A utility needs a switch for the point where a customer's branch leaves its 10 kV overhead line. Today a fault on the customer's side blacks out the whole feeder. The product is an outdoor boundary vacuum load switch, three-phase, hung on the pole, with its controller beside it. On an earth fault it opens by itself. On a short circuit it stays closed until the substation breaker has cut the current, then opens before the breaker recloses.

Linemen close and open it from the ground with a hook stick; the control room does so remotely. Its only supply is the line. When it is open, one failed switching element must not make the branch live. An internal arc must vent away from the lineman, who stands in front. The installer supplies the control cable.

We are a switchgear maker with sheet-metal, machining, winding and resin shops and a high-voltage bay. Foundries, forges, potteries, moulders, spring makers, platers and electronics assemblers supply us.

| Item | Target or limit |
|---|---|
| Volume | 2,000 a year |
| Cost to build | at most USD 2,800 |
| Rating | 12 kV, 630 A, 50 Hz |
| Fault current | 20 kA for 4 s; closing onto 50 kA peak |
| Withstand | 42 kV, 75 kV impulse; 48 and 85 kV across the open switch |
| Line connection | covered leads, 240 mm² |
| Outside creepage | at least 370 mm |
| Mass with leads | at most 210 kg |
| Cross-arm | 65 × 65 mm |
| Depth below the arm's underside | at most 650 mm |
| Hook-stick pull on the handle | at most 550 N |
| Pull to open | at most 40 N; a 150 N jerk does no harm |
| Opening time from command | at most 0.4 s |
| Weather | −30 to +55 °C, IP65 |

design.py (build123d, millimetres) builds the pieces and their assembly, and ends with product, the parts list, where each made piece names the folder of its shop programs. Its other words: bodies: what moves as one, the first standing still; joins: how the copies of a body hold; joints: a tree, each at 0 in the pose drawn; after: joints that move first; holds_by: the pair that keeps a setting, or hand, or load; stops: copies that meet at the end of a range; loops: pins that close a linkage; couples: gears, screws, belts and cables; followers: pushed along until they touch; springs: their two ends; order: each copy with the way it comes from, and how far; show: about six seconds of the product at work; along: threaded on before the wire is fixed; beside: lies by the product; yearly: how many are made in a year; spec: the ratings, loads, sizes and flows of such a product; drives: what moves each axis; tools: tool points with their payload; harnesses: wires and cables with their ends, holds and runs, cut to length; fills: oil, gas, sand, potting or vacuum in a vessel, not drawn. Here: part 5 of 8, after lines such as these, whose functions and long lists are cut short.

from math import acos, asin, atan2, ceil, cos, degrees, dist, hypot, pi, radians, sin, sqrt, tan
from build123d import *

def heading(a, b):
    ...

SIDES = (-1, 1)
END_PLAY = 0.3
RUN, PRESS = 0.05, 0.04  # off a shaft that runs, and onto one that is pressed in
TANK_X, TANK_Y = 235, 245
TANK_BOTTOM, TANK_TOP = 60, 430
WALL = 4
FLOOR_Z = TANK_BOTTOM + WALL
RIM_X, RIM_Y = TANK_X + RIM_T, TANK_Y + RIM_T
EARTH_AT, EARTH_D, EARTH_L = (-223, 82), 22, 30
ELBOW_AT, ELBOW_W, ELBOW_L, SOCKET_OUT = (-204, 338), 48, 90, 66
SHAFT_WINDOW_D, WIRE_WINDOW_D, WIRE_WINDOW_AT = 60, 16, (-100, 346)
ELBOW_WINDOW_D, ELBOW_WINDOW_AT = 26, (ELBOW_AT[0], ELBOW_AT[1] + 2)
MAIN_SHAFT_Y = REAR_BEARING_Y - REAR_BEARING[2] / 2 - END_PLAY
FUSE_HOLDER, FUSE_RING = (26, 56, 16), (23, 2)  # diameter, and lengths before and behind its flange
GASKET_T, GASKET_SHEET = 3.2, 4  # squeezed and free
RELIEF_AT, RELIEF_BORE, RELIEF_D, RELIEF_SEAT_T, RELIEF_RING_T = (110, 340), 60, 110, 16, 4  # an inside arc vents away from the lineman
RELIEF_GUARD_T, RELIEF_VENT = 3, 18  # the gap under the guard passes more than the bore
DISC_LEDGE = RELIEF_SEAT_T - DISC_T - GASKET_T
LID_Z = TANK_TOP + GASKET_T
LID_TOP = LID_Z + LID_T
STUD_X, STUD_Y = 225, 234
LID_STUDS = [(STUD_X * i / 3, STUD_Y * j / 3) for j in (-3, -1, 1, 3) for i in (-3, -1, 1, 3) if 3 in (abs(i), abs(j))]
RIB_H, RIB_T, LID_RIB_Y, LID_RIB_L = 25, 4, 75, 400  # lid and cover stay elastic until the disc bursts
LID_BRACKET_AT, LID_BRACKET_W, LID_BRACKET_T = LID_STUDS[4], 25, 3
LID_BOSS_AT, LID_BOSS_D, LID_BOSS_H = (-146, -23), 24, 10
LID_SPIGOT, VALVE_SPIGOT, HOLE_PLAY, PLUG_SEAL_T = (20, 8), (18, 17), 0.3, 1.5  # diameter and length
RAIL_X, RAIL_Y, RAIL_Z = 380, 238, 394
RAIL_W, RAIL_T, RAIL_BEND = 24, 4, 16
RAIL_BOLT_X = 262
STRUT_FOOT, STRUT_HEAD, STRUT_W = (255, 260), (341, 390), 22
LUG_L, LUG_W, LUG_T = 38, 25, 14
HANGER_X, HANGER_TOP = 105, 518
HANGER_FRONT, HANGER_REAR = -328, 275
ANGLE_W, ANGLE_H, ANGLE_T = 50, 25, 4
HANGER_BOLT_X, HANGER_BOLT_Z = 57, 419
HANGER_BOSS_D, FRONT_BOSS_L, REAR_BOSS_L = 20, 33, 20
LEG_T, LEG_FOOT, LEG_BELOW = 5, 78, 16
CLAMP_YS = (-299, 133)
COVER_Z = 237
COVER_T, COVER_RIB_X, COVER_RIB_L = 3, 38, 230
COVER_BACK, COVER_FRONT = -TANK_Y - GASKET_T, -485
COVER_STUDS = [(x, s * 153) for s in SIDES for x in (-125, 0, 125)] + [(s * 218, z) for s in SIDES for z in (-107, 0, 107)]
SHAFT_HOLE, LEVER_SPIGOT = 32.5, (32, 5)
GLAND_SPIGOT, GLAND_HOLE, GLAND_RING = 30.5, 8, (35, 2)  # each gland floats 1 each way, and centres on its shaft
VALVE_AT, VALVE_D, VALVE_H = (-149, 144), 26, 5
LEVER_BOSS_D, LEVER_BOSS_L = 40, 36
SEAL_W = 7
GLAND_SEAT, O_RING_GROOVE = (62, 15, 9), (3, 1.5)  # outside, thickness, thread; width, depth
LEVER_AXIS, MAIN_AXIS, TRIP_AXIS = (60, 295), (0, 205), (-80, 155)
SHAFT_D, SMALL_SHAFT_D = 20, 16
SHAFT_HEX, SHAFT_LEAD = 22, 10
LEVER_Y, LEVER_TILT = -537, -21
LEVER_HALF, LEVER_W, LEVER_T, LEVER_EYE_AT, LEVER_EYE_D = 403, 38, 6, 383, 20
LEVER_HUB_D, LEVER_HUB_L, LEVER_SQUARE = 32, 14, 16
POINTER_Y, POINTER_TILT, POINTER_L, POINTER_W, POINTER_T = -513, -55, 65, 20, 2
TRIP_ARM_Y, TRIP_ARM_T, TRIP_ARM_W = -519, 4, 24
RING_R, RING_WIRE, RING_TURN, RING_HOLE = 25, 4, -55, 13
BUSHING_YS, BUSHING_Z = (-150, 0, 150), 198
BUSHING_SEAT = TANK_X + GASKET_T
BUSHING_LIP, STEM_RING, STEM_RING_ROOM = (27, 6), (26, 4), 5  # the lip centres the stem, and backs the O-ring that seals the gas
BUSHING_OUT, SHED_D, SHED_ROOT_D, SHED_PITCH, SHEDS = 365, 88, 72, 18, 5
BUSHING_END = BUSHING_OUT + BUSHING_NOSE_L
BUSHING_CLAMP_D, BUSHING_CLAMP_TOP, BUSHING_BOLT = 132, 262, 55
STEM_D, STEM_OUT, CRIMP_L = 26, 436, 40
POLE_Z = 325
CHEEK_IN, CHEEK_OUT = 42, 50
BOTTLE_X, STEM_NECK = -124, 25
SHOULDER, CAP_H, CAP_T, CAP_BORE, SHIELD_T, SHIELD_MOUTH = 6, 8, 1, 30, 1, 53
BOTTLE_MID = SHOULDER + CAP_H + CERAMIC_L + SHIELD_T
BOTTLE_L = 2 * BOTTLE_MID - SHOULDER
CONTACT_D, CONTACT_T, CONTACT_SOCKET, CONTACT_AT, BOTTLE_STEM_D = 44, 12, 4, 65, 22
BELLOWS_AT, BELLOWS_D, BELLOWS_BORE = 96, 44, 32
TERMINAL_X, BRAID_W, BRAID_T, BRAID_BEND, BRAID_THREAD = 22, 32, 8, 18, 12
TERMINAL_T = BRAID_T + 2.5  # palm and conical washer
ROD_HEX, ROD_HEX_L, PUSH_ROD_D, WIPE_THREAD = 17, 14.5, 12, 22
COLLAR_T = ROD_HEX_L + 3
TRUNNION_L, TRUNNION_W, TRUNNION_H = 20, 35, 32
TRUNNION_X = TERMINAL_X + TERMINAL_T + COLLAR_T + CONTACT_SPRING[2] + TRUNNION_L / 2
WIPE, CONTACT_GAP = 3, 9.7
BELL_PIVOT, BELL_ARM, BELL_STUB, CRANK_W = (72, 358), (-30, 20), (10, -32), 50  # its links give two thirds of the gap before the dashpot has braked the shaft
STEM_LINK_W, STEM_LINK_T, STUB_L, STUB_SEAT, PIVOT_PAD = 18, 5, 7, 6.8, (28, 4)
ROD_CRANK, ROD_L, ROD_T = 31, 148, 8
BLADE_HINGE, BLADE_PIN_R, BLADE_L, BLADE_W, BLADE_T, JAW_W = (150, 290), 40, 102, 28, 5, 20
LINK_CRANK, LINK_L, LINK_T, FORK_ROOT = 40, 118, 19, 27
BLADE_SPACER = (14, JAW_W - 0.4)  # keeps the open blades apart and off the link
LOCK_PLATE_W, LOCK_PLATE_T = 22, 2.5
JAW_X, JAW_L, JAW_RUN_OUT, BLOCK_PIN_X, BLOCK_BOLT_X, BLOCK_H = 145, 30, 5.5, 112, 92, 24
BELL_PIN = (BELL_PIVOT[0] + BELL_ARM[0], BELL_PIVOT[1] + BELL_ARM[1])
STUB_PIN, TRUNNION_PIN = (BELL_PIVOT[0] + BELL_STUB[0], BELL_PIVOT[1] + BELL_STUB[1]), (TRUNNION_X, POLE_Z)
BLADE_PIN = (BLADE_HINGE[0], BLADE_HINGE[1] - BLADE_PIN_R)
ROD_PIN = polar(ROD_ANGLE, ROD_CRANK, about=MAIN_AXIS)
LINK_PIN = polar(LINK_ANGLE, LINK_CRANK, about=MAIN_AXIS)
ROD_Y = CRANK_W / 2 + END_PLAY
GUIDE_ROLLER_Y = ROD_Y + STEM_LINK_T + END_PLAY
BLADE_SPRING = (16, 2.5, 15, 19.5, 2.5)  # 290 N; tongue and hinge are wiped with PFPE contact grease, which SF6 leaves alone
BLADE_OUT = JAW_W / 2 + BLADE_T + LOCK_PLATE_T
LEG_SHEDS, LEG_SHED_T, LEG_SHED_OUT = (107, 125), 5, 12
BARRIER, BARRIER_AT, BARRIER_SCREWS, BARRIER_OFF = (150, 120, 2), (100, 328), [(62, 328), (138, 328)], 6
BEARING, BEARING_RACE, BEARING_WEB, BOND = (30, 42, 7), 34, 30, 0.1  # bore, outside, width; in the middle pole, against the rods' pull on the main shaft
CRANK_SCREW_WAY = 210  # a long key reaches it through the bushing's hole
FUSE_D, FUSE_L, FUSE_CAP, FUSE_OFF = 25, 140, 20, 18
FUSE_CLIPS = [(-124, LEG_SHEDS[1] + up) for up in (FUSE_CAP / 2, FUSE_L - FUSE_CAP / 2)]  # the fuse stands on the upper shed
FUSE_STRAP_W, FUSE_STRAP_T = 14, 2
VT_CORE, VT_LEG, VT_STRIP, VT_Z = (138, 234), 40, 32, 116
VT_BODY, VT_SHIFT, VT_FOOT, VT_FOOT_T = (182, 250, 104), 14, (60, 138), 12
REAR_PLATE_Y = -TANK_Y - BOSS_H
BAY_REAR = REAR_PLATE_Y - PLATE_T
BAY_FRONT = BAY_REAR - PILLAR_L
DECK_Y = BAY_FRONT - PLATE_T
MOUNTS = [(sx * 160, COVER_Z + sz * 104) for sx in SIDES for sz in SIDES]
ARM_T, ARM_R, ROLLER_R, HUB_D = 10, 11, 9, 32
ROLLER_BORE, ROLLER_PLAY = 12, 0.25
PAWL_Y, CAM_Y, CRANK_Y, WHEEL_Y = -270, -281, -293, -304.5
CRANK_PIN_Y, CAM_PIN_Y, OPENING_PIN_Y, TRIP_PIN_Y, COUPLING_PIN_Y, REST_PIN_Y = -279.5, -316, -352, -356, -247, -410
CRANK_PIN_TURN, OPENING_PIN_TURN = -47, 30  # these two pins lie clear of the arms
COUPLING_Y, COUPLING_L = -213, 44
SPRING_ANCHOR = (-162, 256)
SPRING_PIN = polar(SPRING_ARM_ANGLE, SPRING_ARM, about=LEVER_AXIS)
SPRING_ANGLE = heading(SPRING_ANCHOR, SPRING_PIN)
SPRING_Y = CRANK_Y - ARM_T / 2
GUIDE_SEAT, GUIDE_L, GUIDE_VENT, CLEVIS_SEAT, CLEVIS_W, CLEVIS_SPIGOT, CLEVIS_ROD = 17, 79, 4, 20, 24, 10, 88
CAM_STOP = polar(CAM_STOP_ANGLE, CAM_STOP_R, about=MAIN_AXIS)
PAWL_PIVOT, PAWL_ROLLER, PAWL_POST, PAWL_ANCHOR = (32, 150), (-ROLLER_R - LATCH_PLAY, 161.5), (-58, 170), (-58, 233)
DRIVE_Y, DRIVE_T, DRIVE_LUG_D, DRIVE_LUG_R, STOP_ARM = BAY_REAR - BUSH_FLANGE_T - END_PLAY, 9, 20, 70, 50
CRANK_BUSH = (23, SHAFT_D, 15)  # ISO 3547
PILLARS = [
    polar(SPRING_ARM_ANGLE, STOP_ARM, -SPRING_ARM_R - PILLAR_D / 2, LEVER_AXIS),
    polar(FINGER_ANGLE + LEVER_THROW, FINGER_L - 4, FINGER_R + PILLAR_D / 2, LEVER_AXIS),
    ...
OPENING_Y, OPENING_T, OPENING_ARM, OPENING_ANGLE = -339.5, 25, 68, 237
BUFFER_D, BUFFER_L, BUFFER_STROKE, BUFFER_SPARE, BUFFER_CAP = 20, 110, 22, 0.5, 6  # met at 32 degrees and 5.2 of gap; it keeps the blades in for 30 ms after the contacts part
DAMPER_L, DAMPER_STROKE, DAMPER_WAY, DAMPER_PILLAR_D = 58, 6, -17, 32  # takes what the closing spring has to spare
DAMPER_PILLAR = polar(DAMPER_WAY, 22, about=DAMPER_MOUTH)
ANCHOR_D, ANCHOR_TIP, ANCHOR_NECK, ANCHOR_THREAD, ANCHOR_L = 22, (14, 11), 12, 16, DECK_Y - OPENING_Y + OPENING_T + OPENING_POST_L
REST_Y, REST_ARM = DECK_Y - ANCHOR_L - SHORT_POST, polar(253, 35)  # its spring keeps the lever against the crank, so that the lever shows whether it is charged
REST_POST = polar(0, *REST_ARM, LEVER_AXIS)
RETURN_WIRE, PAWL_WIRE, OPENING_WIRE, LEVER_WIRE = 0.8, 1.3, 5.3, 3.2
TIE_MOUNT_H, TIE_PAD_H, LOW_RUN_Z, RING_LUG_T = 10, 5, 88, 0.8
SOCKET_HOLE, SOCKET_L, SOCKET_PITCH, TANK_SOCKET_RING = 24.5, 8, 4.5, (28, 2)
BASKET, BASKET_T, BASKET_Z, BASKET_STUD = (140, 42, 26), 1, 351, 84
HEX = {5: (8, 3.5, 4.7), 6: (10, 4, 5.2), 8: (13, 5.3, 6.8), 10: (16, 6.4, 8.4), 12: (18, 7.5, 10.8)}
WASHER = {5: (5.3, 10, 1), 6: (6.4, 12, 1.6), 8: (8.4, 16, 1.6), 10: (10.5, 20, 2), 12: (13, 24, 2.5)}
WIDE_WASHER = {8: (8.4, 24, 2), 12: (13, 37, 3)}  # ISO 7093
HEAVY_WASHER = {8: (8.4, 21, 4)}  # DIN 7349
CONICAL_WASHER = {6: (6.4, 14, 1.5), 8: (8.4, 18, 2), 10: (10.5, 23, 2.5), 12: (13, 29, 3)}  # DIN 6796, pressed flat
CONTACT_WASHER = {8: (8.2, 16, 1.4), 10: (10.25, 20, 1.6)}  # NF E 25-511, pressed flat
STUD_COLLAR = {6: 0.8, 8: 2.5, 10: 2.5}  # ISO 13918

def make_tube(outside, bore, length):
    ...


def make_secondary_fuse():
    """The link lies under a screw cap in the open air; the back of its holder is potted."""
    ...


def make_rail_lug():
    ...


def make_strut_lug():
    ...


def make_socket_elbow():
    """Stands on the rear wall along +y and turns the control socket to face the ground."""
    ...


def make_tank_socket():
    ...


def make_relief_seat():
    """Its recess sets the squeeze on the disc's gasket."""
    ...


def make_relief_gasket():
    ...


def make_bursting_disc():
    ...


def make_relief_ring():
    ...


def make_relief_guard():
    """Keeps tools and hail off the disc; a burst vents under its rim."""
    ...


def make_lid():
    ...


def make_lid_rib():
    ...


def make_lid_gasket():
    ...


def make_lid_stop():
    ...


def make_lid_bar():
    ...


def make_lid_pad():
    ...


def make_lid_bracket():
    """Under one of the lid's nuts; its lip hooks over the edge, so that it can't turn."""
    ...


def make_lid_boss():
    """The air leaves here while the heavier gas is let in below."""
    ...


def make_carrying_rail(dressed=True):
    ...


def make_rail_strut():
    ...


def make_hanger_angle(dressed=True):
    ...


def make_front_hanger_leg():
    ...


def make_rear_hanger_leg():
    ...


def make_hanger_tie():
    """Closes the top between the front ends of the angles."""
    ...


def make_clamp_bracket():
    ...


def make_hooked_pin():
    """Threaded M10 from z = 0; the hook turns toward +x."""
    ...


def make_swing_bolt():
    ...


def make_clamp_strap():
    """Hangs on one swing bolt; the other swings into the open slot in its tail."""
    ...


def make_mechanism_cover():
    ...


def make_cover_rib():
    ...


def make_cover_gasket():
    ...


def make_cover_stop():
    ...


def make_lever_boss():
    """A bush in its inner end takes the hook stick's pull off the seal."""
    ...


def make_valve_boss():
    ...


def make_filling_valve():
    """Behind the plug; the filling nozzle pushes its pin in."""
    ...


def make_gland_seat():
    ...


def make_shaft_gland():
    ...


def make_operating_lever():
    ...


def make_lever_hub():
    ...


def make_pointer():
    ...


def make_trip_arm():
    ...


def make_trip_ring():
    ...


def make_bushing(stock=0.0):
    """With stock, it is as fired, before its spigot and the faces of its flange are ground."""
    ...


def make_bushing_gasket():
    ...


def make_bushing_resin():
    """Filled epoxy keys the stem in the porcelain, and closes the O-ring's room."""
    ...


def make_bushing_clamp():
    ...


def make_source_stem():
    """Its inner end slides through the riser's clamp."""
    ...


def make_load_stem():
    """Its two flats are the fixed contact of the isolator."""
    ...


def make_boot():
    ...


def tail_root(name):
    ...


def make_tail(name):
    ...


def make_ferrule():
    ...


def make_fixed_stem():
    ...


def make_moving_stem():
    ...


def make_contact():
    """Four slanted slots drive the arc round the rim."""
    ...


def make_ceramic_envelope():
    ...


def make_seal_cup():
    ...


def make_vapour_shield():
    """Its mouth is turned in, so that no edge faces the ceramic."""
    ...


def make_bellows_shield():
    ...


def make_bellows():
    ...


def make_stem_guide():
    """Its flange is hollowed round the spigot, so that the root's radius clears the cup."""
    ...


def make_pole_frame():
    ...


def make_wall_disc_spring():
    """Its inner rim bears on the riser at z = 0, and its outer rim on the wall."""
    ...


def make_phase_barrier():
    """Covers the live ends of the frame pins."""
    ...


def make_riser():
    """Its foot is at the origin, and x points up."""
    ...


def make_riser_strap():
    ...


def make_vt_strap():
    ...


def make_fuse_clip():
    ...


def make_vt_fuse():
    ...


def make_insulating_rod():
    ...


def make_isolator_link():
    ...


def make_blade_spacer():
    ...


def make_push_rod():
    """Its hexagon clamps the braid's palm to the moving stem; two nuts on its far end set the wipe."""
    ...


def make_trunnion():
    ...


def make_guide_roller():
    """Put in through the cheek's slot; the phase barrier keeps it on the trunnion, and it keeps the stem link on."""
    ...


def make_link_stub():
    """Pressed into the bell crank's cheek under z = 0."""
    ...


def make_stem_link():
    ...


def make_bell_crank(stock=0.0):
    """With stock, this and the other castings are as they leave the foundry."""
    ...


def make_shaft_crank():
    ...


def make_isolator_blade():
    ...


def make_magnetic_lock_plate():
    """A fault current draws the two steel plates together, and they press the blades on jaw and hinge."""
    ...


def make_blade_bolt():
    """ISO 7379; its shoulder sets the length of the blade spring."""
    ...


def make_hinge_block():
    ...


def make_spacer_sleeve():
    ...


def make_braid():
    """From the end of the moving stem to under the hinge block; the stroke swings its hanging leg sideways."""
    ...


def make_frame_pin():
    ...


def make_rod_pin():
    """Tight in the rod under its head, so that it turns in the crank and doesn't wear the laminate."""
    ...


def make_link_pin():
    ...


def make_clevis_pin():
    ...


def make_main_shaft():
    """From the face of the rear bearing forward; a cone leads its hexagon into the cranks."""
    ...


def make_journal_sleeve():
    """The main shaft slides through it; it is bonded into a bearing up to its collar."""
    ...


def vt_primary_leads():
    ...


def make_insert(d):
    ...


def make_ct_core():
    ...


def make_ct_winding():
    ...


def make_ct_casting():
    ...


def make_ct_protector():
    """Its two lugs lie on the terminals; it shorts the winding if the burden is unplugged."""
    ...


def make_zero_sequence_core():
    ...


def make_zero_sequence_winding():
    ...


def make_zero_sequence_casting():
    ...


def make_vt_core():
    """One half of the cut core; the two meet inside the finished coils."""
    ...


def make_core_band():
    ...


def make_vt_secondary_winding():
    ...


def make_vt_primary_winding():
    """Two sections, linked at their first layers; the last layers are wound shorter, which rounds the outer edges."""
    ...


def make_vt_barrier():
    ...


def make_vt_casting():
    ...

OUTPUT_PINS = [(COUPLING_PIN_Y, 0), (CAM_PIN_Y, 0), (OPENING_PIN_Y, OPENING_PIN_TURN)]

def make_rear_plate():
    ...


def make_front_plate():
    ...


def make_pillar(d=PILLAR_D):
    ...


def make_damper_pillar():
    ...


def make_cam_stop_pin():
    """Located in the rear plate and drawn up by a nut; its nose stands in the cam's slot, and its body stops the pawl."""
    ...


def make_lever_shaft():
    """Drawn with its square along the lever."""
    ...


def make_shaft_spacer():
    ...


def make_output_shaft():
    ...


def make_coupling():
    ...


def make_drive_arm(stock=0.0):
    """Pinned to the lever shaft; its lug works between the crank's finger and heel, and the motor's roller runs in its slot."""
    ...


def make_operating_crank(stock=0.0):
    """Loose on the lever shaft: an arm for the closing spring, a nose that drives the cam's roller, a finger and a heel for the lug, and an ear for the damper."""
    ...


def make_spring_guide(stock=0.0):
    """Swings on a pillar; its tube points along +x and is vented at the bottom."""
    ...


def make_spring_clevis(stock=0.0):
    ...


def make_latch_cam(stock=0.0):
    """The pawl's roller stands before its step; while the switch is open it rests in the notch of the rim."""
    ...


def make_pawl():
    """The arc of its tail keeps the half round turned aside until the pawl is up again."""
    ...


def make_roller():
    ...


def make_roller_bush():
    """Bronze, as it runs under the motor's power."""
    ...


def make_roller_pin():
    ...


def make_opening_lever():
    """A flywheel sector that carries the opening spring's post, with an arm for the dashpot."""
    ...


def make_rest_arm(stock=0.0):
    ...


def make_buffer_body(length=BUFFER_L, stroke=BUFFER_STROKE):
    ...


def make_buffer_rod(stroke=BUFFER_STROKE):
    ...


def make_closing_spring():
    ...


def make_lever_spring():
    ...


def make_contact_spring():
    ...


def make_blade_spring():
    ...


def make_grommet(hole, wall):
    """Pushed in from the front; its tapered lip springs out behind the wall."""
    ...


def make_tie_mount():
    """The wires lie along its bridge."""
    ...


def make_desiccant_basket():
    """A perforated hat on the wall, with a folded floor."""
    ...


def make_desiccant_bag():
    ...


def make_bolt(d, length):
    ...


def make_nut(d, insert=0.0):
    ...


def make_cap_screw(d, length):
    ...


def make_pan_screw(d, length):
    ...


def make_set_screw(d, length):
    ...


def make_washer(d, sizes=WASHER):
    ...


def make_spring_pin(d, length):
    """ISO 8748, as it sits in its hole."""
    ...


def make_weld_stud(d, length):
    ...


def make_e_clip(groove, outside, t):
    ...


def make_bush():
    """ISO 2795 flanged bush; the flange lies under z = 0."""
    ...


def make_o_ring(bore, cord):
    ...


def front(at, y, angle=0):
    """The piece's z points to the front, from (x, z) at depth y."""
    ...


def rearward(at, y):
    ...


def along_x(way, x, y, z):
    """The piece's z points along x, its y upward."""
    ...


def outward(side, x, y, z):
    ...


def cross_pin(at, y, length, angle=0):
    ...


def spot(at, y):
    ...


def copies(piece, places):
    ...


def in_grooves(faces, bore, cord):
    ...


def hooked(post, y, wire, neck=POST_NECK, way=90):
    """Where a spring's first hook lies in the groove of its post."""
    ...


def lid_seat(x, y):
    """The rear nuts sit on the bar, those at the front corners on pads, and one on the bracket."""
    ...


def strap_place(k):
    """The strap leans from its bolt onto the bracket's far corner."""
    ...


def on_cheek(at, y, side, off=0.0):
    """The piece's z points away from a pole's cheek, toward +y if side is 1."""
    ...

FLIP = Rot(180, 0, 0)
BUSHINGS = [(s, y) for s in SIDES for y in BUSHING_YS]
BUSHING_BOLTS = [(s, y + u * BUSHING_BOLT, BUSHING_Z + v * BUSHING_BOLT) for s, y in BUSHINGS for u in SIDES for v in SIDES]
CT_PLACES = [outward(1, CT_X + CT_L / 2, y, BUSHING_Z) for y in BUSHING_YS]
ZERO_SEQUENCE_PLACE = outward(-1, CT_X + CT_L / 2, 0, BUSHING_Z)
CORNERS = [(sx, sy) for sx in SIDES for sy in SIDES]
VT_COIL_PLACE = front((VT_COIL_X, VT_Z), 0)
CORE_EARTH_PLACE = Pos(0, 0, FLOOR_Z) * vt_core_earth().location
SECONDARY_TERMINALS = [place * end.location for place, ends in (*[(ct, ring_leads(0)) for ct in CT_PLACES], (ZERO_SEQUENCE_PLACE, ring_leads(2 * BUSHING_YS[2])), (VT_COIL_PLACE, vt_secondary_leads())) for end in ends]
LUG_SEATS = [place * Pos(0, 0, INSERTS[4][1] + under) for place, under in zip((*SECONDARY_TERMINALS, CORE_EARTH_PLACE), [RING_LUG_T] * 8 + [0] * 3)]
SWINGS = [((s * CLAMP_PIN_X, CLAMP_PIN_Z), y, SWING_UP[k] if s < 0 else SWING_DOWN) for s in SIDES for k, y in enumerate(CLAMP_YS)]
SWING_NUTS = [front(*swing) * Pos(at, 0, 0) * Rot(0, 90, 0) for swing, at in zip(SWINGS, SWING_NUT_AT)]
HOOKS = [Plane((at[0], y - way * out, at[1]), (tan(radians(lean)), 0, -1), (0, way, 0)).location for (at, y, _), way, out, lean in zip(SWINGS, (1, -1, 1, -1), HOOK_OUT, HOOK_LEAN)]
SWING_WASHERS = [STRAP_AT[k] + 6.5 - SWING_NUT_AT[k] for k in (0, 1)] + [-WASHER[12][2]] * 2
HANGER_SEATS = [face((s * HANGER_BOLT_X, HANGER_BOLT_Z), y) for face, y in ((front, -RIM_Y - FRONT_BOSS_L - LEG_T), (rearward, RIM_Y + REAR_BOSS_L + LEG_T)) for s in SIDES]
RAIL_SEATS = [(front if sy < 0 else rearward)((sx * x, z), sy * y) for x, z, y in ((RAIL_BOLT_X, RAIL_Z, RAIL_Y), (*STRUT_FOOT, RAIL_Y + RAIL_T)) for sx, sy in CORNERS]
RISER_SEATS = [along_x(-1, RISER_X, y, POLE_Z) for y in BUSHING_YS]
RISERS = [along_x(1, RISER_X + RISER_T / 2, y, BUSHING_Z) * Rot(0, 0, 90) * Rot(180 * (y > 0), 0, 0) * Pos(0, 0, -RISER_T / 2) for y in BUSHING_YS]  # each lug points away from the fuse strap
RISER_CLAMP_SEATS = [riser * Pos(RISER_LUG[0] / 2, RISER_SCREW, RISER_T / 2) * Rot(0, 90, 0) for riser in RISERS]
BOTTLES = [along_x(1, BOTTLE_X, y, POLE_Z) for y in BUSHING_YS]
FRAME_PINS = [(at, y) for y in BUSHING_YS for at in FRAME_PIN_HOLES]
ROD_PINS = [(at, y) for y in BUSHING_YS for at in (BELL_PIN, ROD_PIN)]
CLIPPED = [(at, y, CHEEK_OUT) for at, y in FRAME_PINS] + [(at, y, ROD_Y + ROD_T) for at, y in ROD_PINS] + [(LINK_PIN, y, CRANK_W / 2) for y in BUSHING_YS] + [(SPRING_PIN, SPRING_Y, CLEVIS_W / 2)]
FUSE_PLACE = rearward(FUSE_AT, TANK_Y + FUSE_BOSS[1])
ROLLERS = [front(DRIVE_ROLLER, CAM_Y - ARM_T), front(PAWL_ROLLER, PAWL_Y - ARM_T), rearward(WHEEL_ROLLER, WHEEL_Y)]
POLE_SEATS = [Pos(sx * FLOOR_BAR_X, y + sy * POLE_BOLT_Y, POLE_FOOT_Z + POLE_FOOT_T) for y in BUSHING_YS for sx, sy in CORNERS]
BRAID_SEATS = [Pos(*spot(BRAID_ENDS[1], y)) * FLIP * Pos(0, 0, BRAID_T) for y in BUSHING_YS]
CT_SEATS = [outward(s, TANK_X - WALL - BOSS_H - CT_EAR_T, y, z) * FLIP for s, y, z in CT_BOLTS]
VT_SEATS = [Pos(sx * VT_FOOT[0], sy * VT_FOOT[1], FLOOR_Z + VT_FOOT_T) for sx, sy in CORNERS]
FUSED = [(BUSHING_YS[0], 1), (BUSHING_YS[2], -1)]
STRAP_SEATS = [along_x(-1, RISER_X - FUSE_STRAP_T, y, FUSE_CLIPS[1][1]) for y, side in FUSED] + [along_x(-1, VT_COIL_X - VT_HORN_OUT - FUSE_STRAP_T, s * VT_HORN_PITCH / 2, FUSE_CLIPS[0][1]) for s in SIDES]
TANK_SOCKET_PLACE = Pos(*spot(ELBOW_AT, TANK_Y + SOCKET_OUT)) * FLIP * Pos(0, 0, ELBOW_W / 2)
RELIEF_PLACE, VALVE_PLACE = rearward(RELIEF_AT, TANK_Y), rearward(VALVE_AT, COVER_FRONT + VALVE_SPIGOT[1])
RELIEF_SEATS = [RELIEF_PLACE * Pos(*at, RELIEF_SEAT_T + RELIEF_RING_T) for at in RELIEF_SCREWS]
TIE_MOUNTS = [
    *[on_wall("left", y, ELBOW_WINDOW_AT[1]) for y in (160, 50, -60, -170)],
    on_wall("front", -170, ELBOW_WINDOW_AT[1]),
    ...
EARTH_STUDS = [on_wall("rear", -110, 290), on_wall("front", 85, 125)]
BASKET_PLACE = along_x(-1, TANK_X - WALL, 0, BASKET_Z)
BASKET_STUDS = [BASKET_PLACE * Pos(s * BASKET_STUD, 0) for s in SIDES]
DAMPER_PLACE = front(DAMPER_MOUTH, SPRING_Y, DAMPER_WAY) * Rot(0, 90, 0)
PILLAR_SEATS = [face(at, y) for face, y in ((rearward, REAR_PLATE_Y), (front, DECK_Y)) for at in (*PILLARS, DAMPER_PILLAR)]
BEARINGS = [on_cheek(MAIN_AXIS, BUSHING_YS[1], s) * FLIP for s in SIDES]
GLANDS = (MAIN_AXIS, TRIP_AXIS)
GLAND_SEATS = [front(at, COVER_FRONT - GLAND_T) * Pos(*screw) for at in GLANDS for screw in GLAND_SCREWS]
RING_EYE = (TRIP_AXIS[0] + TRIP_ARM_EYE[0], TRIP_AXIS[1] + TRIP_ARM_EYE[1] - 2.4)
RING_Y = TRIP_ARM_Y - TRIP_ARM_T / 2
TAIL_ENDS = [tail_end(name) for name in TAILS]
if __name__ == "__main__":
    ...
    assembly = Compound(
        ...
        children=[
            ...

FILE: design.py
            FUSE_PLACE * make_secondary_fuse(),  # Secondary fuse-1
            *in_grooves([FUSE_PLACE], *FUSE_RING),  # Fuse O-ring
            *copies(make_rail_lug(), [front((sx * TANK_X, RAIL_Z), sy * (RAIL_Y - RAIL_T - LUG_T / 2), 90 - 90 * sx) for sx, sy in CORNERS]),  # Rail lug
            *copies(make_strut_lug(), [front((sx * TANK_X, STRUT_FOOT[1]), sy * (RAIL_Y - LUG_T / 2), 90 - 90 * sx) for sx, sy in CORNERS]),  # Strut lug
            Pos(*spot(ELBOW_AT, TANK_Y)) * make_socket_elbow(),  # Socket elbow-1
            TANK_SOCKET_PLACE * make_tank_socket(),  # Tank socket-1
            *in_grooves([TANK_SOCKET_PLACE], *TANK_SOCKET_RING),  # Socket O-ring
            RELIEF_PLACE * make_relief_seat(),  # Relief seat-1
            RELIEF_PLACE * Pos(0, 0, DISC_LEDGE) * make_relief_gasket(),  # Relief gasket-1
            RELIEF_PLACE * Pos(0, 0, DISC_LEDGE + GASKET_T) * make_bursting_disc(),  # Bursting disc-1
            RELIEF_PLACE * Pos(0, 0, RELIEF_SEAT_T) * make_relief_ring(),  # Relief ring-1
            *copies(make_bolt(6, 12), RELIEF_SEATS[::2]),  # Relief bolt
            *copies(make_tube(12, 6.4, RELIEF_VENT), RELIEF_SEATS[1::2]),  # Guard spacer
            RELIEF_PLACE * Pos(0, 0, RELIEF_SEAT_T + RELIEF_RING_T + RELIEF_VENT) * make_relief_guard(),  # Relief guard-1
            *copies(make_washer(6), [seat * Pos(0, 0, RELIEF_VENT + RELIEF_GUARD_T) for seat in RELIEF_SEATS[1::2]]),  # Guard washer
            *copies(make_bolt(6, 35), [seat * Pos(0, 0, RELIEF_VENT + RELIEF_GUARD_T + WASHER[6][2]) for seat in RELIEF_SEATS[1::2]]),  # Guard bolt
            *copies(make_weld_stud(10, 35), [Pos(*at, TANK_TOP) for at in LID_STUDS]),  # Lid stud
            *copies(make_weld_stud(8, 16), [front((x, COVER_Z + z), -TANK_Y) for x, z in COVER_STUDS]),  # Cover stud
            *copies(make_weld_stud(8, 25), [Pos(sx * VT_FOOT[0], sy * VT_FOOT[1], FLOOR_Z) for sx, sy in CORNERS]),  # Floor stud
            *copies(make_tie_mount(), TIE_MOUNTS),  # Tie mount
            *copies(make_weld_stud(6, 14), EARTH_STUDS),  # Earth stud
            *copies(make_weld_stud(6, 14), BASKET_STUDS),  # Basket stud
            *copies(make_washer(6), [stud * Pos(0, 0, STUD_COLLAR[6] + RING_LUG_T) for stud in EARTH_STUDS] + [stud * Pos(0, 0, BASKET_T) for stud in BASKET_STUDS]),  # Stud washer
            *copies(make_nut(6, 1.8), [stud * Pos(0, 0, STUD_COLLAR[6] + RING_LUG_T + WASHER[6][2]) for stud in EARTH_STUDS] + [stud * Pos(0, 0, BASKET_T + WASHER[6][2]) for stud in BASKET_STUDS]),  # Stud nut
            BASKET_PLACE * make_desiccant_basket(),  # Desiccant basket-1
            BASKET_PLACE * Pos(0, BASKET_T / 2 - 3) * make_desiccant_bag(),  # Desiccant bag-1
            front(WIRE_WINDOW_AT, WALL - TANK_Y) * make_grommet(WIRE_WINDOW_D, WALL),  # Wall grommet-1
            front(ELBOW_WINDOW_AT, TANK_Y) * make_grommet(ELBOW_WINDOW_D, WALL),  # Elbow grommet-1
            Pos(0, 0, TANK_TOP) * make_lid_gasket(),  # Lid gasket-1
            *copies(make_lid_stop(), [Pos(*at, TANK_TOP) for at in LID_STUDS]),  # Lid stop
            Pos(0, 0, LID_Z) * make_lid(),  # Lid-1
            *copies(make_lid_rib(), [rearward((0, LID_Z), s * LID_RIB_Y) for s in SIDES]),  # Lid rib
            Pos(0, STUD_Y, LID_TOP) * make_lid_bar(),  # Lid bar-1
            *copies(make_lid_pad(), [Pos(s * STUD_X, -STUD_Y, LID_TOP) for s in SIDES]),  # Lid pad
            Pos(*LID_BRACKET_AT, LID_TOP) * make_lid_bracket(),  # Lid bracket-1
            Pos(*LID_BOSS_AT, LID_TOP) * make_lid_boss(),  # Lid boss-1
            Pos(*LID_BOSS_AT, LID_TOP + LID_BOSS_H) * make_tube(18, 12.2, PLUG_SEAL_T),  # Lid plug seal-1
            Pos(*LID_BOSS_AT, LID_TOP + LID_BOSS_H + PLUG_SEAL_T) * make_bolt(12, 16),  # Lid plug-1
            *copies(make_washer(10, CONTACT_WASHER), [Pos(*at, lid_seat(*at)) for at in LID_STUDS]),  # Lid washer
            *copies(make_nut(10), [Pos(*at, lid_seat(*at) + CONTACT_WASHER[10][2]) for at in LID_STUDS]),  # Lid nut
            *copies(make_carrying_rail(), [Rot(0, 0, a) * Pos(RAIL_BOLT_X, 0, RAIL_Z) for a in (180, 0)]),  # Carrying rail
            *copies(make_rail_strut(), [front((sx * STRUT_FOOT[0], STRUT_FOOT[1]), sy * (RAIL_Y + RAIL_T / 2), 90 + sx * (heading(STRUT_FOOT, STRUT_HEAD) - 90)) for sx, sy in CORNERS]),  # Rail strut
            *copies(make_washer(10), RAIL_SEATS),  # Rail washer
            *copies(make_bolt(10, 20), [seat * Pos(0, 0, WASHER[10][2]) for seat in RAIL_SEATS]),  # Rail bolt
            *copies(make_hanger_angle(), [Pos(0, (HANGER_FRONT + HANGER_REAR) / 2, HANGER_TOP) * Rot(0, 0, a) * Pos(HANGER_X, 0, 0) for a in (180, 0)]),  # Hanger angle
            front((0, HANGER_BOLT_Z), -RIM_Y - FRONT_BOSS_L) * make_front_hanger_leg(),  # Front hanger leg-1
            front((0, HANGER_BOLT_Z), RIM_Y + REAR_BOSS_L + LEG_T) * make_rear_hanger_leg(),  # Rear hanger leg-1
            Pos(0, HANGER_FRONT + ANGLE_W / 2, HANGER_TOP - ANGLE_T) * make_hanger_tie(),  # Hanger tie-1
            *copies(make_washer(12), [*HANGER_SEATS, outward(-1, TANK_X + EARTH_L, *EARTH_AT)]),  # Washer M12
            *copies(make_bolt(12, 20), [seat * Pos(0, 0, WASHER[12][2]) for seat in HANGER_SEATS]),  # Hanger bolt
            *copies(make_clamp_bracket(), [Pos(0, y, HANGER_TOP) for y in CLAMP_YS]),  # Clamp bracket
            *copies(make_hooked_pin(), HOOKS),  # Hooked pin
            *copies(make_nut(10), [hook * Pos(0, 0, 2 + k * HEX[10][2]) for k in (1, 0) for hook in HOOKS]),  # Hook nut
            *copies(make_swing_bolt(), [front(*swing) for swing in SWINGS]),  # Swing bolt
            *copies(make_clamp_strap(), [strap_place(k) for k in (0, 1)]),  # Clamp strap
            *copies(make_washer(12), [nut * Pos(0, 0, drop) for nut, drop in zip(SWING_NUTS, SWING_WASHERS)]),  # Swing washer
            *copies(make_nut(12), SWING_NUTS),  # Swing nut
            front((0, COVER_Z), -TANK_Y) * make_cover_gasket(),  # Cover gasket-1
            *copies(make_cover_stop(), [front((x, COVER_Z + z), -TANK_Y) for x, z in COVER_STUDS]),  # Cover stop
            front((0, COVER_Z), COVER_BACK) * make_mechanism_cover(),  # Mechanism cover-1
            *copies(make_cover_rib(), [Pos(s * COVER_RIB_X, COVER_FRONT + COVER_T, COVER_Z) * Rot(0, 90, 0) for s in SIDES]),  # Cover rib
            *copies(make_washer(8, CONTACT_WASHER), [front((x, COVER_Z + z), COVER_BACK - COVER_T) for x, z in COVER_STUDS]),  # Cover washer
            *copies(make_nut(8), [front((x, COVER_Z + z), COVER_BACK - COVER_T - CONTACT_WASHER[8][2]) for x, z in COVER_STUDS]),  # Cover nut
            front(LEVER_AXIS, COVER_FRONT) * make_lever_boss(),  # Lever boss-1
            front(LEVER_AXIS, COVER_FRONT - LEVER_BOSS_L + SEAL_W) * make_tube(SHAFT_D + 10, SHAFT_D - 0.05, SEAL_W),  # Lever seal-1
            front(VALVE_AT, COVER_FRONT) * make_valve_boss(),  # Valve boss-1
            front(VALVE_AT, COVER_FRONT - VALVE_H) * make_tube(16, 8.4, PLUG_SEAL_T),  # Plug seal-1
            front(VALVE_AT, COVER_FRONT - VALVE_H - PLUG_SEAL_T) * make_cap_screw(8, 12),  # Filling plug-1
            VALVE_PLACE * make_filling_valve(),  # Filling valve-1
            *copies(make_gland_seat(), [front(at, COVER_FRONT + COVER_T + GLAND_SEAT[1]) for at in GLANDS]),  # Gland seat
            *copies(make_shaft_gland(), [front(at, COVER_FRONT) for at in GLANDS]),  # Shaft gland
            *copies(make_tube(SMALL_SHAFT_D + 10, SMALL_SHAFT_D - 0.05, SEAL_W), [front(at, COVER_FRONT + SEAL_W) for at in GLANDS]),  # Gland seal
            *in_grooves([front(at, COVER_FRONT) for at in GLANDS], *GLAND_RING),  # Gland O-ring
            *copies(make_washer(6), GLAND_SEATS),  # Gland washer
            *copies(make_cap_screw(6, 20), [seat * Pos(0, 0, WASHER[6][2]) for seat in GLAND_SEATS]),  # Gland screw
            front(LEVER_AXIS, LEVER_Y, LEVER_TILT) * make_operating_lever(),  # Operating lever-1
            front(LEVER_AXIS, LEVER_Y + LEVER_HUB_L, LEVER_TILT) * make_lever_hub(),  # Lever hub-1
            front(LEVER_AXIS, LEVER_Y - LEVER_T) * make_washer(10),  # Lever washer-1
            front(LEVER_AXIS, LEVER_Y - LEVER_T - WASHER[10][2]) * make_bolt(10, 25),  # Lever bolt-1
            front(MAIN_AXIS, POINTER_Y, POINTER_TILT) * make_pointer(),  # Pointer-1
            front(MAIN_AXIS, POINTER_Y - POINTER_T) * make_pan_screw(5, 10),  # Pointer screw-1
            front(TRIP_AXIS, TRIP_ARM_Y) * make_trip_arm(),  # Trip arm-1
            front(TRIP_AXIS, TRIP_ARM_Y - TRIP_ARM_T) * make_washer(8),  # Trip arm washer-1
            front(TRIP_AXIS, TRIP_ARM_Y - TRIP_ARM_T - WASHER[8][2]) * make_bolt(8, 16),  # Trip arm bolt-1
            Pos(*spot(RING_EYE, RING_Y)) * Rot(0, 0, RING_TURN) * Rot(90, 0, 0) * Pos(0, -RING_R, 0) * make_trip_ring(),  # Trip ring-1
            *copies(make_bushing_gasket(), [outward(s, TANK_X, y, BUSHING_Z) for s, y in BUSHINGS]),  # Bushing gasket
            *copies(make_bushing(), [outward(s, BUSHING_SEAT, y, BUSHING_Z) for s, y in BUSHINGS]),  # Bushing
            *copies(make_bushing_clamp(), [outward(s, BUSHING_SEAT, y, BUSHING_Z) for s, y in BUSHINGS]),  # Bushing clamp
            *copies(make_bushing_resin(), [outward(s, JAW_X + JAW_L, y, BUSHING_Z) for s, y in BUSHINGS]),  # Bushing resin
            *copies(make_o_ring(*STEM_RING), [outward(s, BUSHING_END - BUSHING_LIP[1] - STEM_RING_ROOM / 2, y, BUSHING_Z) for s, y in BUSHINGS]),  # Stem O-ring
            *copies(make_bolt(8, 16), [outward(s, BUSHING_CLAMP_TOP - 4, y, z) for s, y, z in BUSHING_BOLTS]),  # Bushing bolt
            *copies(make_source_stem(), [outward(-1, STEM_OUT, y, BUSHING_Z) for y in BUSHING_YS]),  # Source stem
            *copies(make_load_stem(), [outward(1, STEM_OUT, y, BUSHING_Z) for y in BUSHING_YS]),  # Load stem
            *copies(make_boot(), [outward(s, BUSHING_OUT, y, BUSHING_Z) for s, y in BUSHINGS]),  # Boot
            Pos(tail_root("Source A")) * make_tail("Source A"),  # Source tail A-1
            Pos(tail_root("Source B")) * make_tail("Source B"),  # Source tail B-1
            Pos(tail_root("Source C")) * make_tail("Source C"),  # Source tail C-1
            Pos(tail_root("Load A")) * make_tail("Load A"),  # Load tail A-1
            Pos(tail_root("Load B")) * make_tail("Load B"),  # Load tail B-1
            Pos(tail_root("Load C")) * make_tail("Load C"),  # Load tail C-1
            *copies(make_ferrule(), [end.location for end in TAIL_ENDS]),  # Ferrule
            *copies(make_pole_frame(), [front((0, 0), y) for y in BUSHING_YS]),  # Pole frame
            *copies(make_washer(8, WIDE_WASHER), POLE_SEATS),  # Pole washer
            *copies(make_bolt(8, 30), [seat * Pos(0, 0, WIDE_WASHER[8][2]) for seat in POLE_SEATS]),  # Pole bolt
            *copies(make_phase_barrier(), [on_cheek(BARRIER_AT, y, s, BARRIER_OFF + BARRIER[2] / 2) for y in BUSHING_YS for s in SIDES]),  # Phase barrier
            *copies(make_pan_screw(6, 14), [on_cheek(at, y, s, BARRIER_OFF + BARRIER[2]) for y in BUSHING_YS for s in SIDES for at in BARRIER_SCREWS]),  # Barrier screw
            *copies(make_vt_strap(), [on_cheek(FUSE_CLIPS[0], *cheek) for cheek in FUSED]),  # VT strap
            *copies(make_riser_strap(), [on_cheek(FUSE_CLIPS[1], *cheek) * Rot(0, 0, 180) for cheek in FUSED]),  # Riser strap
            *copies(make_fuse_clip(), [on_cheek(at, *cheek, FUSE_STRAP_T) for cheek in FUSED for at in FUSE_CLIPS]),  # Fuse clip
            *copies(make_pan_screw(5, 20), [on_cheek(at, *cheek, FUSE_STRAP_T + 1) for cheek in FUSED for at in FUSE_CLIPS]),  # Clip screw
            *copies(make_washer(5), [on_cheek(at, *cheek, CHEEK_IN - CHEEK_OUT) * FLIP for cheek in FUSED for at in FUSE_CLIPS]),  # Clip washer
            *copies(make_nut(5, 1.5), [on_cheek(at, *cheek, CHEEK_IN - CHEEK_OUT - WASHER[5][2]) * FLIP for cheek in FUSED for at in FUSE_CLIPS]),  # Clip nut
            *copies(make_vt_fuse(), [Pos(FUSE_CLIPS[0][0], y + side * (CHEEK_OUT + FUSE_STRAP_T + FUSE_OFF), LEG_SHEDS[1]) for y, side in FUSED]),  # VT fuse
            *copies(make_washer(6, CONICAL_WASHER), STRAP_SEATS),  # Strap washer
            *copies(make_bolt(6, 12), [seat * Pos(0, 0, CONICAL_WASHER[6][2]) for seat in STRAP_SEATS]),  # Strap bolt
            *copies(make_fixed_stem(), BOTTLES),  # Fixed stem
            *copies(make_moving_stem(), BOTTLES),  # Moving stem
            *copies(make_contact(), [b * Pos(0, 0, CONTACT_AT) * turn for b in BOTTLES for turn in (FLIP, Pos())]),  # Contact
            *copies(make_seal_cup(), [b * end for b in BOTTLES for end in (Pos(0, 0, SHOULDER), Pos(0, 0, BOTTLE_L) * FLIP)]),  # Seal cup
            *copies(make_ceramic_envelope(), [b * Pos(0, 0, z) for b in BOTTLES for z in (SHOULDER + CAP_H, BOTTLE_MID + SHIELD_T)]),  # Ceramic envelope
            *copies(make_vapour_shield(), [b * Pos(0, 0, BOTTLE_MID) * turn for b in BOTTLES for turn in (FLIP, Pos())]),  # Vapour shield
            *copies(make_bellows_shield(), [b * Pos(0, 0, BELLOWS_AT - SHIELD_T) for b in BOTTLES]),  # Bellows shield
            *copies(make_bellows(), [b * Pos(0, 0, BELLOWS_AT) for b in BOTTLES]),  # Bellows
            *copies(make_stem_guide(), [b * Pos(0, 0, BOTTLE_L) for b in BOTTLES]),  # Stem guide
            *copies(make_wall_disc_spring(), [b * Pos(0, 0, -STEM_NECK) for b in BOTTLES]),  # Wall disc spring
            *copies(make_riser(), RISERS),  # Riser
            *copies(make_washer(12, CONICAL_WASHER), RISER_SEATS),  # Riser washer
            *copies(make_bolt(12, 40), [seat * Pos(0, 0, CONICAL_WASHER[12][2]) for seat in RISER_SEATS]),  # Riser bolt
            *copies(make_washer(6, CONICAL_WASHER), RISER_CLAMP_SEATS),  # Riser clamp washer
            *copies(make_cap_screw(6, 30), [seat * Pos(0, 0, CONICAL_WASHER[6][2]) for seat in RISER_CLAMP_SEATS]),  # Riser clamp screw
            *copies(make_washer(10, CONICAL_WASHER), [along_x(1, TERMINAL_X + BRAID_T, y, POLE_Z) for y in BUSHING_YS]),  # Palm washer
            *copies(make_push_rod(), [along_x(1, TERMINAL_X + TERMINAL_T, y, POLE_Z) for y in BUSHING_YS]),  # Push rod
            *copies(make_washer(12, WIDE_WASHER), [along_x(1, TERMINAL_X + TERMINAL_T + ROD_HEX_L, y, POLE_Z) for y in BUSHING_YS]),  # Spring seat washer
            *copies(make_contact_spring(), [along_x(1, TERMINAL_X + TERMINAL_T + COLLAR_T, y, POLE_Z) for y in BUSHING_YS]),  # Contact spring
            *copies(make_trunnion(), [along_x(1, TRUNNION_X, y, POLE_Z) for y in BUSHING_YS]),  # Trunnion
            *copies(make_guide_roller(), [on_cheek(TRUNNION_PIN, y, s, GUIDE_ROLLER_Y - CHEEK_OUT) for y in BUSHING_YS for s in SIDES]),  # Guide roller
            *copies(make_nut(10), [along_x(1, TRUNNION_X + TRUNNION_L / 2 + WIPE, y, POLE_Z) for y in BUSHING_YS]),  # Wipe nut
            *copies(make_nut(10), [along_x(1, TRUNNION_X + TRUNNION_L / 2 + WIPE + HEX[10][2], y, POLE_Z) for y in BUSHING_YS]),  # Wipe lock nut
            *copies(make_bell_crank(), [front(BELL_PIVOT, y) for y in BUSHING_YS]),  # Bell crank
            *copies(make_link_stub(), [on_cheek(STUB_PIN, y, s, CRANK_W / 2 - CHEEK_OUT) for y in BUSHING_YS for s in SIDES]),  # Link stub
            *copies(make_stem_link(), [front(STUB_PIN, y + face, heading(STUB_PIN, TRUNNION_PIN)) for y in BUSHING_YS for face in (-ROD_Y, ROD_Y + STEM_LINK_T)]),  # Stem link
            *copies(make_insulating_rod(), [front(ROD_PIN, y + face, heading(ROD_PIN, BELL_PIN)) for y in BUSHING_YS for face in (-ROD_Y, ROD_Y + ROD_T)]),  # Insulating rod
            *copies(make_shaft_crank(), [front(MAIN_AXIS, y) for y in BUSHING_YS]),  # Shaft crank

            *copies(make_set_screw(6, 8), [front(MAIN_AXIS, y, CRANK_SCREW_WAY) * Rot(0, 90, 0) * Pos(0, 0, SHAFT_HEX / 2 + 8) for y in BUSHING_YS]),  # Crank set screw
            *copies(make_isolator_link(), [front(LINK_PIN, y + LINK_T / 2, heading(LINK_PIN, BLADE_PIN)) for y in BUSHING_YS]),  # Isolator link
            *copies(make_isolator_blade(), [front(BLADE_HINGE, y + face, -90) for y in BUSHING_YS for face in (-JAW_W / 2, JAW_W / 2 + BLADE_T)]),  # Isolator blade
            *copies(make_magnetic_lock_plate(), [front(BLADE_HINGE, y + face, -90) for y in BUSHING_YS for face in (LOCK_PLATE_T - BLADE_OUT, BLADE_OUT)]),  # Magnetic lock plate
            *copies(make_blade_spacer(), [front(BLADE_PIN, y + BLADE_SPACER[1] / 2) for y in BUSHING_YS]),  # Blade spacer
            *copies(make_blade_bolt(), [rearward(BLADE_PIN, y + BLADE_OUT + BLADE_SPRING[2]) for y in BUSHING_YS]),  # Blade bolt
            *copies(make_washer(8, WIDE_WASHER), [front(BLADE_PIN, y - BLADE_OUT) for y in BUSHING_YS]),  # Blade washer
            *copies(make_blade_spring(), [rearward(BLADE_PIN, y + BLADE_OUT) for y in BUSHING_YS]),  # Blade spring
            *copies(make_nut(8, 2.4), [front(BLADE_PIN, y - BLADE_OUT - WIDE_WASHER[8][2]) for y in BUSHING_YS]),  # Blade nut
            *copies(make_hinge_block(), [front(BLADE_HINGE, y) for y in BUSHING_YS]),  # Hinge block
            *copies(make_spacer_sleeve(), [front((BLOCK_PIN_X, BLADE_HINGE[1]), y + face) for y in BUSHING_YS for face in (-JAW_W / 2, CHEEK_IN)]),  # Spacer sleeve
            *copies(make_braid(), [front((TERMINAL_X, POLE_Z), y) for y in BUSHING_YS]),  # Braid
            *copies(make_washer(8, CONICAL_WASHER), BRAID_SEATS),  # Braid washer
            *copies(make_bolt(8, 20), [seat * Pos(0, 0, CONICAL_WASHER[8][2]) for seat in BRAID_SEATS]),  # Braid bolt
            *copies(make_frame_pin(), [front(at, y + CHEEK_OUT) for at, y in FRAME_PINS]),  # Frame pin
            *copies(make_rod_pin(), [front(at, y + ROD_Y + ROD_T) for at, y in ROD_PINS]),  # Rod pin
            *copies(make_link_pin(), [front(LINK_PIN, y + CRANK_W / 2) for y in BUSHING_YS]),  # Link pin
            front(SPRING_PIN, SPRING_Y + CLEVIS_W / 2) * make_clevis_pin(),  # Clevis pin-1
            *copies(make_e_clip(8, 16, 1), [front(at, y - half - END_PLAY, -90) for at, y, half in CLIPPED]),  # Pin clip
            front(MAIN_AXIS, MAIN_SHAFT_Y) * make_main_shaft(),  # Main shaft-1
            *copies(make_tube(BEARING[1], BEARING_RACE + 2 * RUN, BEARING[2]), BEARINGS),  # Bearing outer ring
            *copies(make_tube(BEARING_RACE, BEARING[0], BEARING[2]), BEARINGS),  # Bearing inner ring
            *copies(make_journal_sleeve(), BEARINGS),  # Journal sleeve
            *copies(make_ct_core(), CT_PLACES),  # CT core
            *copies(make_ct_winding(), CT_PLACES),  # CT winding
            *copies(make_ct_casting(), CT_PLACES),  # CT casting
            ZERO_SEQUENCE_PLACE * make_zero_sequence_core(),  # Zero sequence core-1
            ZERO_SEQUENCE_PLACE * make_zero_sequence_winding(),  # Zero sequence winding-1
            ZERO_SEQUENCE_PLACE * make_zero_sequence_casting(),  # Zero sequence casting-1
            *copies(make_washer(8), CT_SEATS),  # CT washer
            *copies(make_bolt(8, 20), [seat * Pos(0, 0, WASHER[8][2]) for seat in CT_SEATS]),  # CT bolt
            *copies(make_vt_core(), [Pos(VT_SHIFT, 0, VT_Z) * Rot(0, 0, a) for a in (0, 180)]),  # VT core
            Pos(VT_SHIFT, 0, VT_Z) * make_core_band(),  # Core band-1
            VT_COIL_PLACE * make_vt_secondary_winding(),  # VT secondary winding-1
            VT_COIL_PLACE * make_vt_barrier(),  # VT barrier-1
            VT_COIL_PLACE * make_vt_primary_winding(),  # VT primary winding-1
            Pos(0, 0, FLOOR_Z) * make_vt_casting(),  # VT casting-1
            *copies(make_insert(4), SECONDARY_TERMINALS),  # Secondary terminal
            *copies(make_insert(6), [VT_COIL_PLACE * end.location for end in vt_primary_leads()]),  # Primary terminal
            CORE_EARTH_PLACE * make_insert(4),  # Core earth terminal-1
            *copies(make_ct_protector(), [seat * Pos(0, 0, -RING_LUG_T) for seat in LUG_SEATS[:8:2]]),  # CT protector
            *copies(make_pan_screw(4, 8), [seat * Pos(0, 0, RING_LUG_T) for seat in LUG_SEATS]),  # Terminal screw
            *copies(make_washer(8, WIDE_WASHER), VT_SEATS),  # VT washer
            *copies(make_nut(8, 2.4), [seat * Pos(0, 0, WIDE_WASHER[8][2]) for seat in VT_SEATS]),  # VT nut
            front((0, COVER_Z), REAR_PLATE_Y) * make_rear_plate(),  # Rear plate-1
            front((0, COVER_Z), BAY_FRONT) * make_front_plate(),  # Front plate-1
            *copies(make_washer(8, HEAVY_WASHER), [front(at, BAY_REAR) for at in MOUNTS]),  # Mounting washer
            *copies(make_cap_screw(8, 20), [front(at, BAY_REAR - HEAVY_WASHER[8][2]) for at in MOUNTS]),  # Mounting screw
            *copies(make_pillar(), [front(at, BAY_REAR) for at in PILLARS]),  # Pillar
            *copies(make_washer(10), PILLAR_SEATS),  # Pillar washer
            *copies(make_nut(10, 3), [seat * Pos(0, 0, WASHER[10][2]) for seat in PILLAR_SEATS]),  # Pillar nut
            *copies(make_bush(), [rearward(at, BAY_REAR) for at in (LEVER_AXIS, MAIN_AXIS)] + [front(at, BAY_FRONT) for at in (LEVER_AXIS, MAIN_AXIS)] + [front(LEVER_AXIS, COVER_FRONT + LEVER_SPIGOT[1])]),  # Bush
            front(LEVER_AXIS, REAR_PLATE_Y, LEVER_TILT) * make_lever_shaft(),  # Lever shaft-1
            front(LEVER_AXIS, CRANK_Y) * make_operating_crank(),  # Operating crank-1
            rearward(LEVER_AXIS, CRANK_Y - ARM_T) * make_tube(*CRANK_BUSH),  # Crank bush-1
            front(LEVER_AXIS, DRIVE_Y) * make_drive_arm(),  # Drive arm-1
            front(LEVER_AXIS, REST_Y) * make_rest_arm(),  # Rest arm-1
            hooked(REST_POST, DECK_Y - ANCHOR_L, LEVER_WIRE, way=0) * make_lever_spring(),  # Lever spring-1
            front(DAMPER_PILLAR, BAY_REAR, DAMPER_WAY) * make_damper_pillar(),  # Damper pillar-1
            DAMPER_PLACE * make_buffer_body(DAMPER_L, DAMPER_STROKE),  # Damper body-1
            DAMPER_PLACE * Pos(0, 0, DAMPER_STROKE - BUFFER_SPARE) * make_buffer_rod(DAMPER_STROKE),  # Damper rod-1
            front(LEVER_AXIS, CRANK_Y - ARM_T) * make_shaft_spacer(),  # Shaft spacer-1
            cross_pin(LEVER_AXIS, CRANK_PIN_Y, 35, CRANK_PIN_TURN) * make_spring_pin(8, 35),  # Crank pin-1
            front(SPRING_ANCHOR, SPRING_Y, SPRING_ANGLE) * make_spring_guide(),  # Spring guide-1
            front(SPRING_PIN, SPRING_Y, SPRING_ANGLE) * make_spring_clevis(),  # Spring clevis-1
            front(SPRING_ANCHOR, SPRING_Y, SPRING_ANGLE) * Pos(GUIDE_SEAT, 0, 0) * Rot(0, 90, 0) * make_closing_spring(),  # Closing spring-1
            front(MAIN_AXIS, REAR_PLATE_Y) * make_output_shaft(),  # Output shaft-1
            front(MAIN_AXIS, COUPLING_Y) * make_coupling(),  # Coupling-1
            front(MAIN_AXIS, CAM_Y) * make_latch_cam(),  # Latch cam-1
            front(MAIN_AXIS, OPENING_Y) * make_opening_lever(),  # Opening lever-1
            *copies(make_spring_pin(6, 30), [cross_pin(MAIN_AXIS, y, 30, turn) for y, turn in OUTPUT_PINS] + [cross_pin(LEVER_AXIS, REST_PIN_Y, 30)]),  # Hub pin
            front(CAM_STOP, BAY_REAR) * make_cam_stop_pin(),  # Cam stop pin-1
            rearward(CAM_STOP, REAR_PLATE_Y) * make_washer(8),  # Stop washer-1
            rearward(CAM_STOP, REAR_PLATE_Y + WASHER[8][2]) * make_nut(8, 2.4),  # Stop nut-1
            front(PAWL_PIVOT, PAWL_Y) * make_pawl(),  # Pawl-1
            front(PAWL_PIVOT, BAY_REAR) * make_washer(10),  # Pawl washer-1
            *copies(make_roller(), [place * Pos(0, 0, ROLLER_PLAY) for place in ROLLERS[:2]]),  # Roller
            ROLLERS[2] * Pos(0, 0, ROLLER_PLAY) * make_roller_bush(),  # Roller bush-1
            *copies(make_roller_pin(), ROLLERS),  # Roller pin
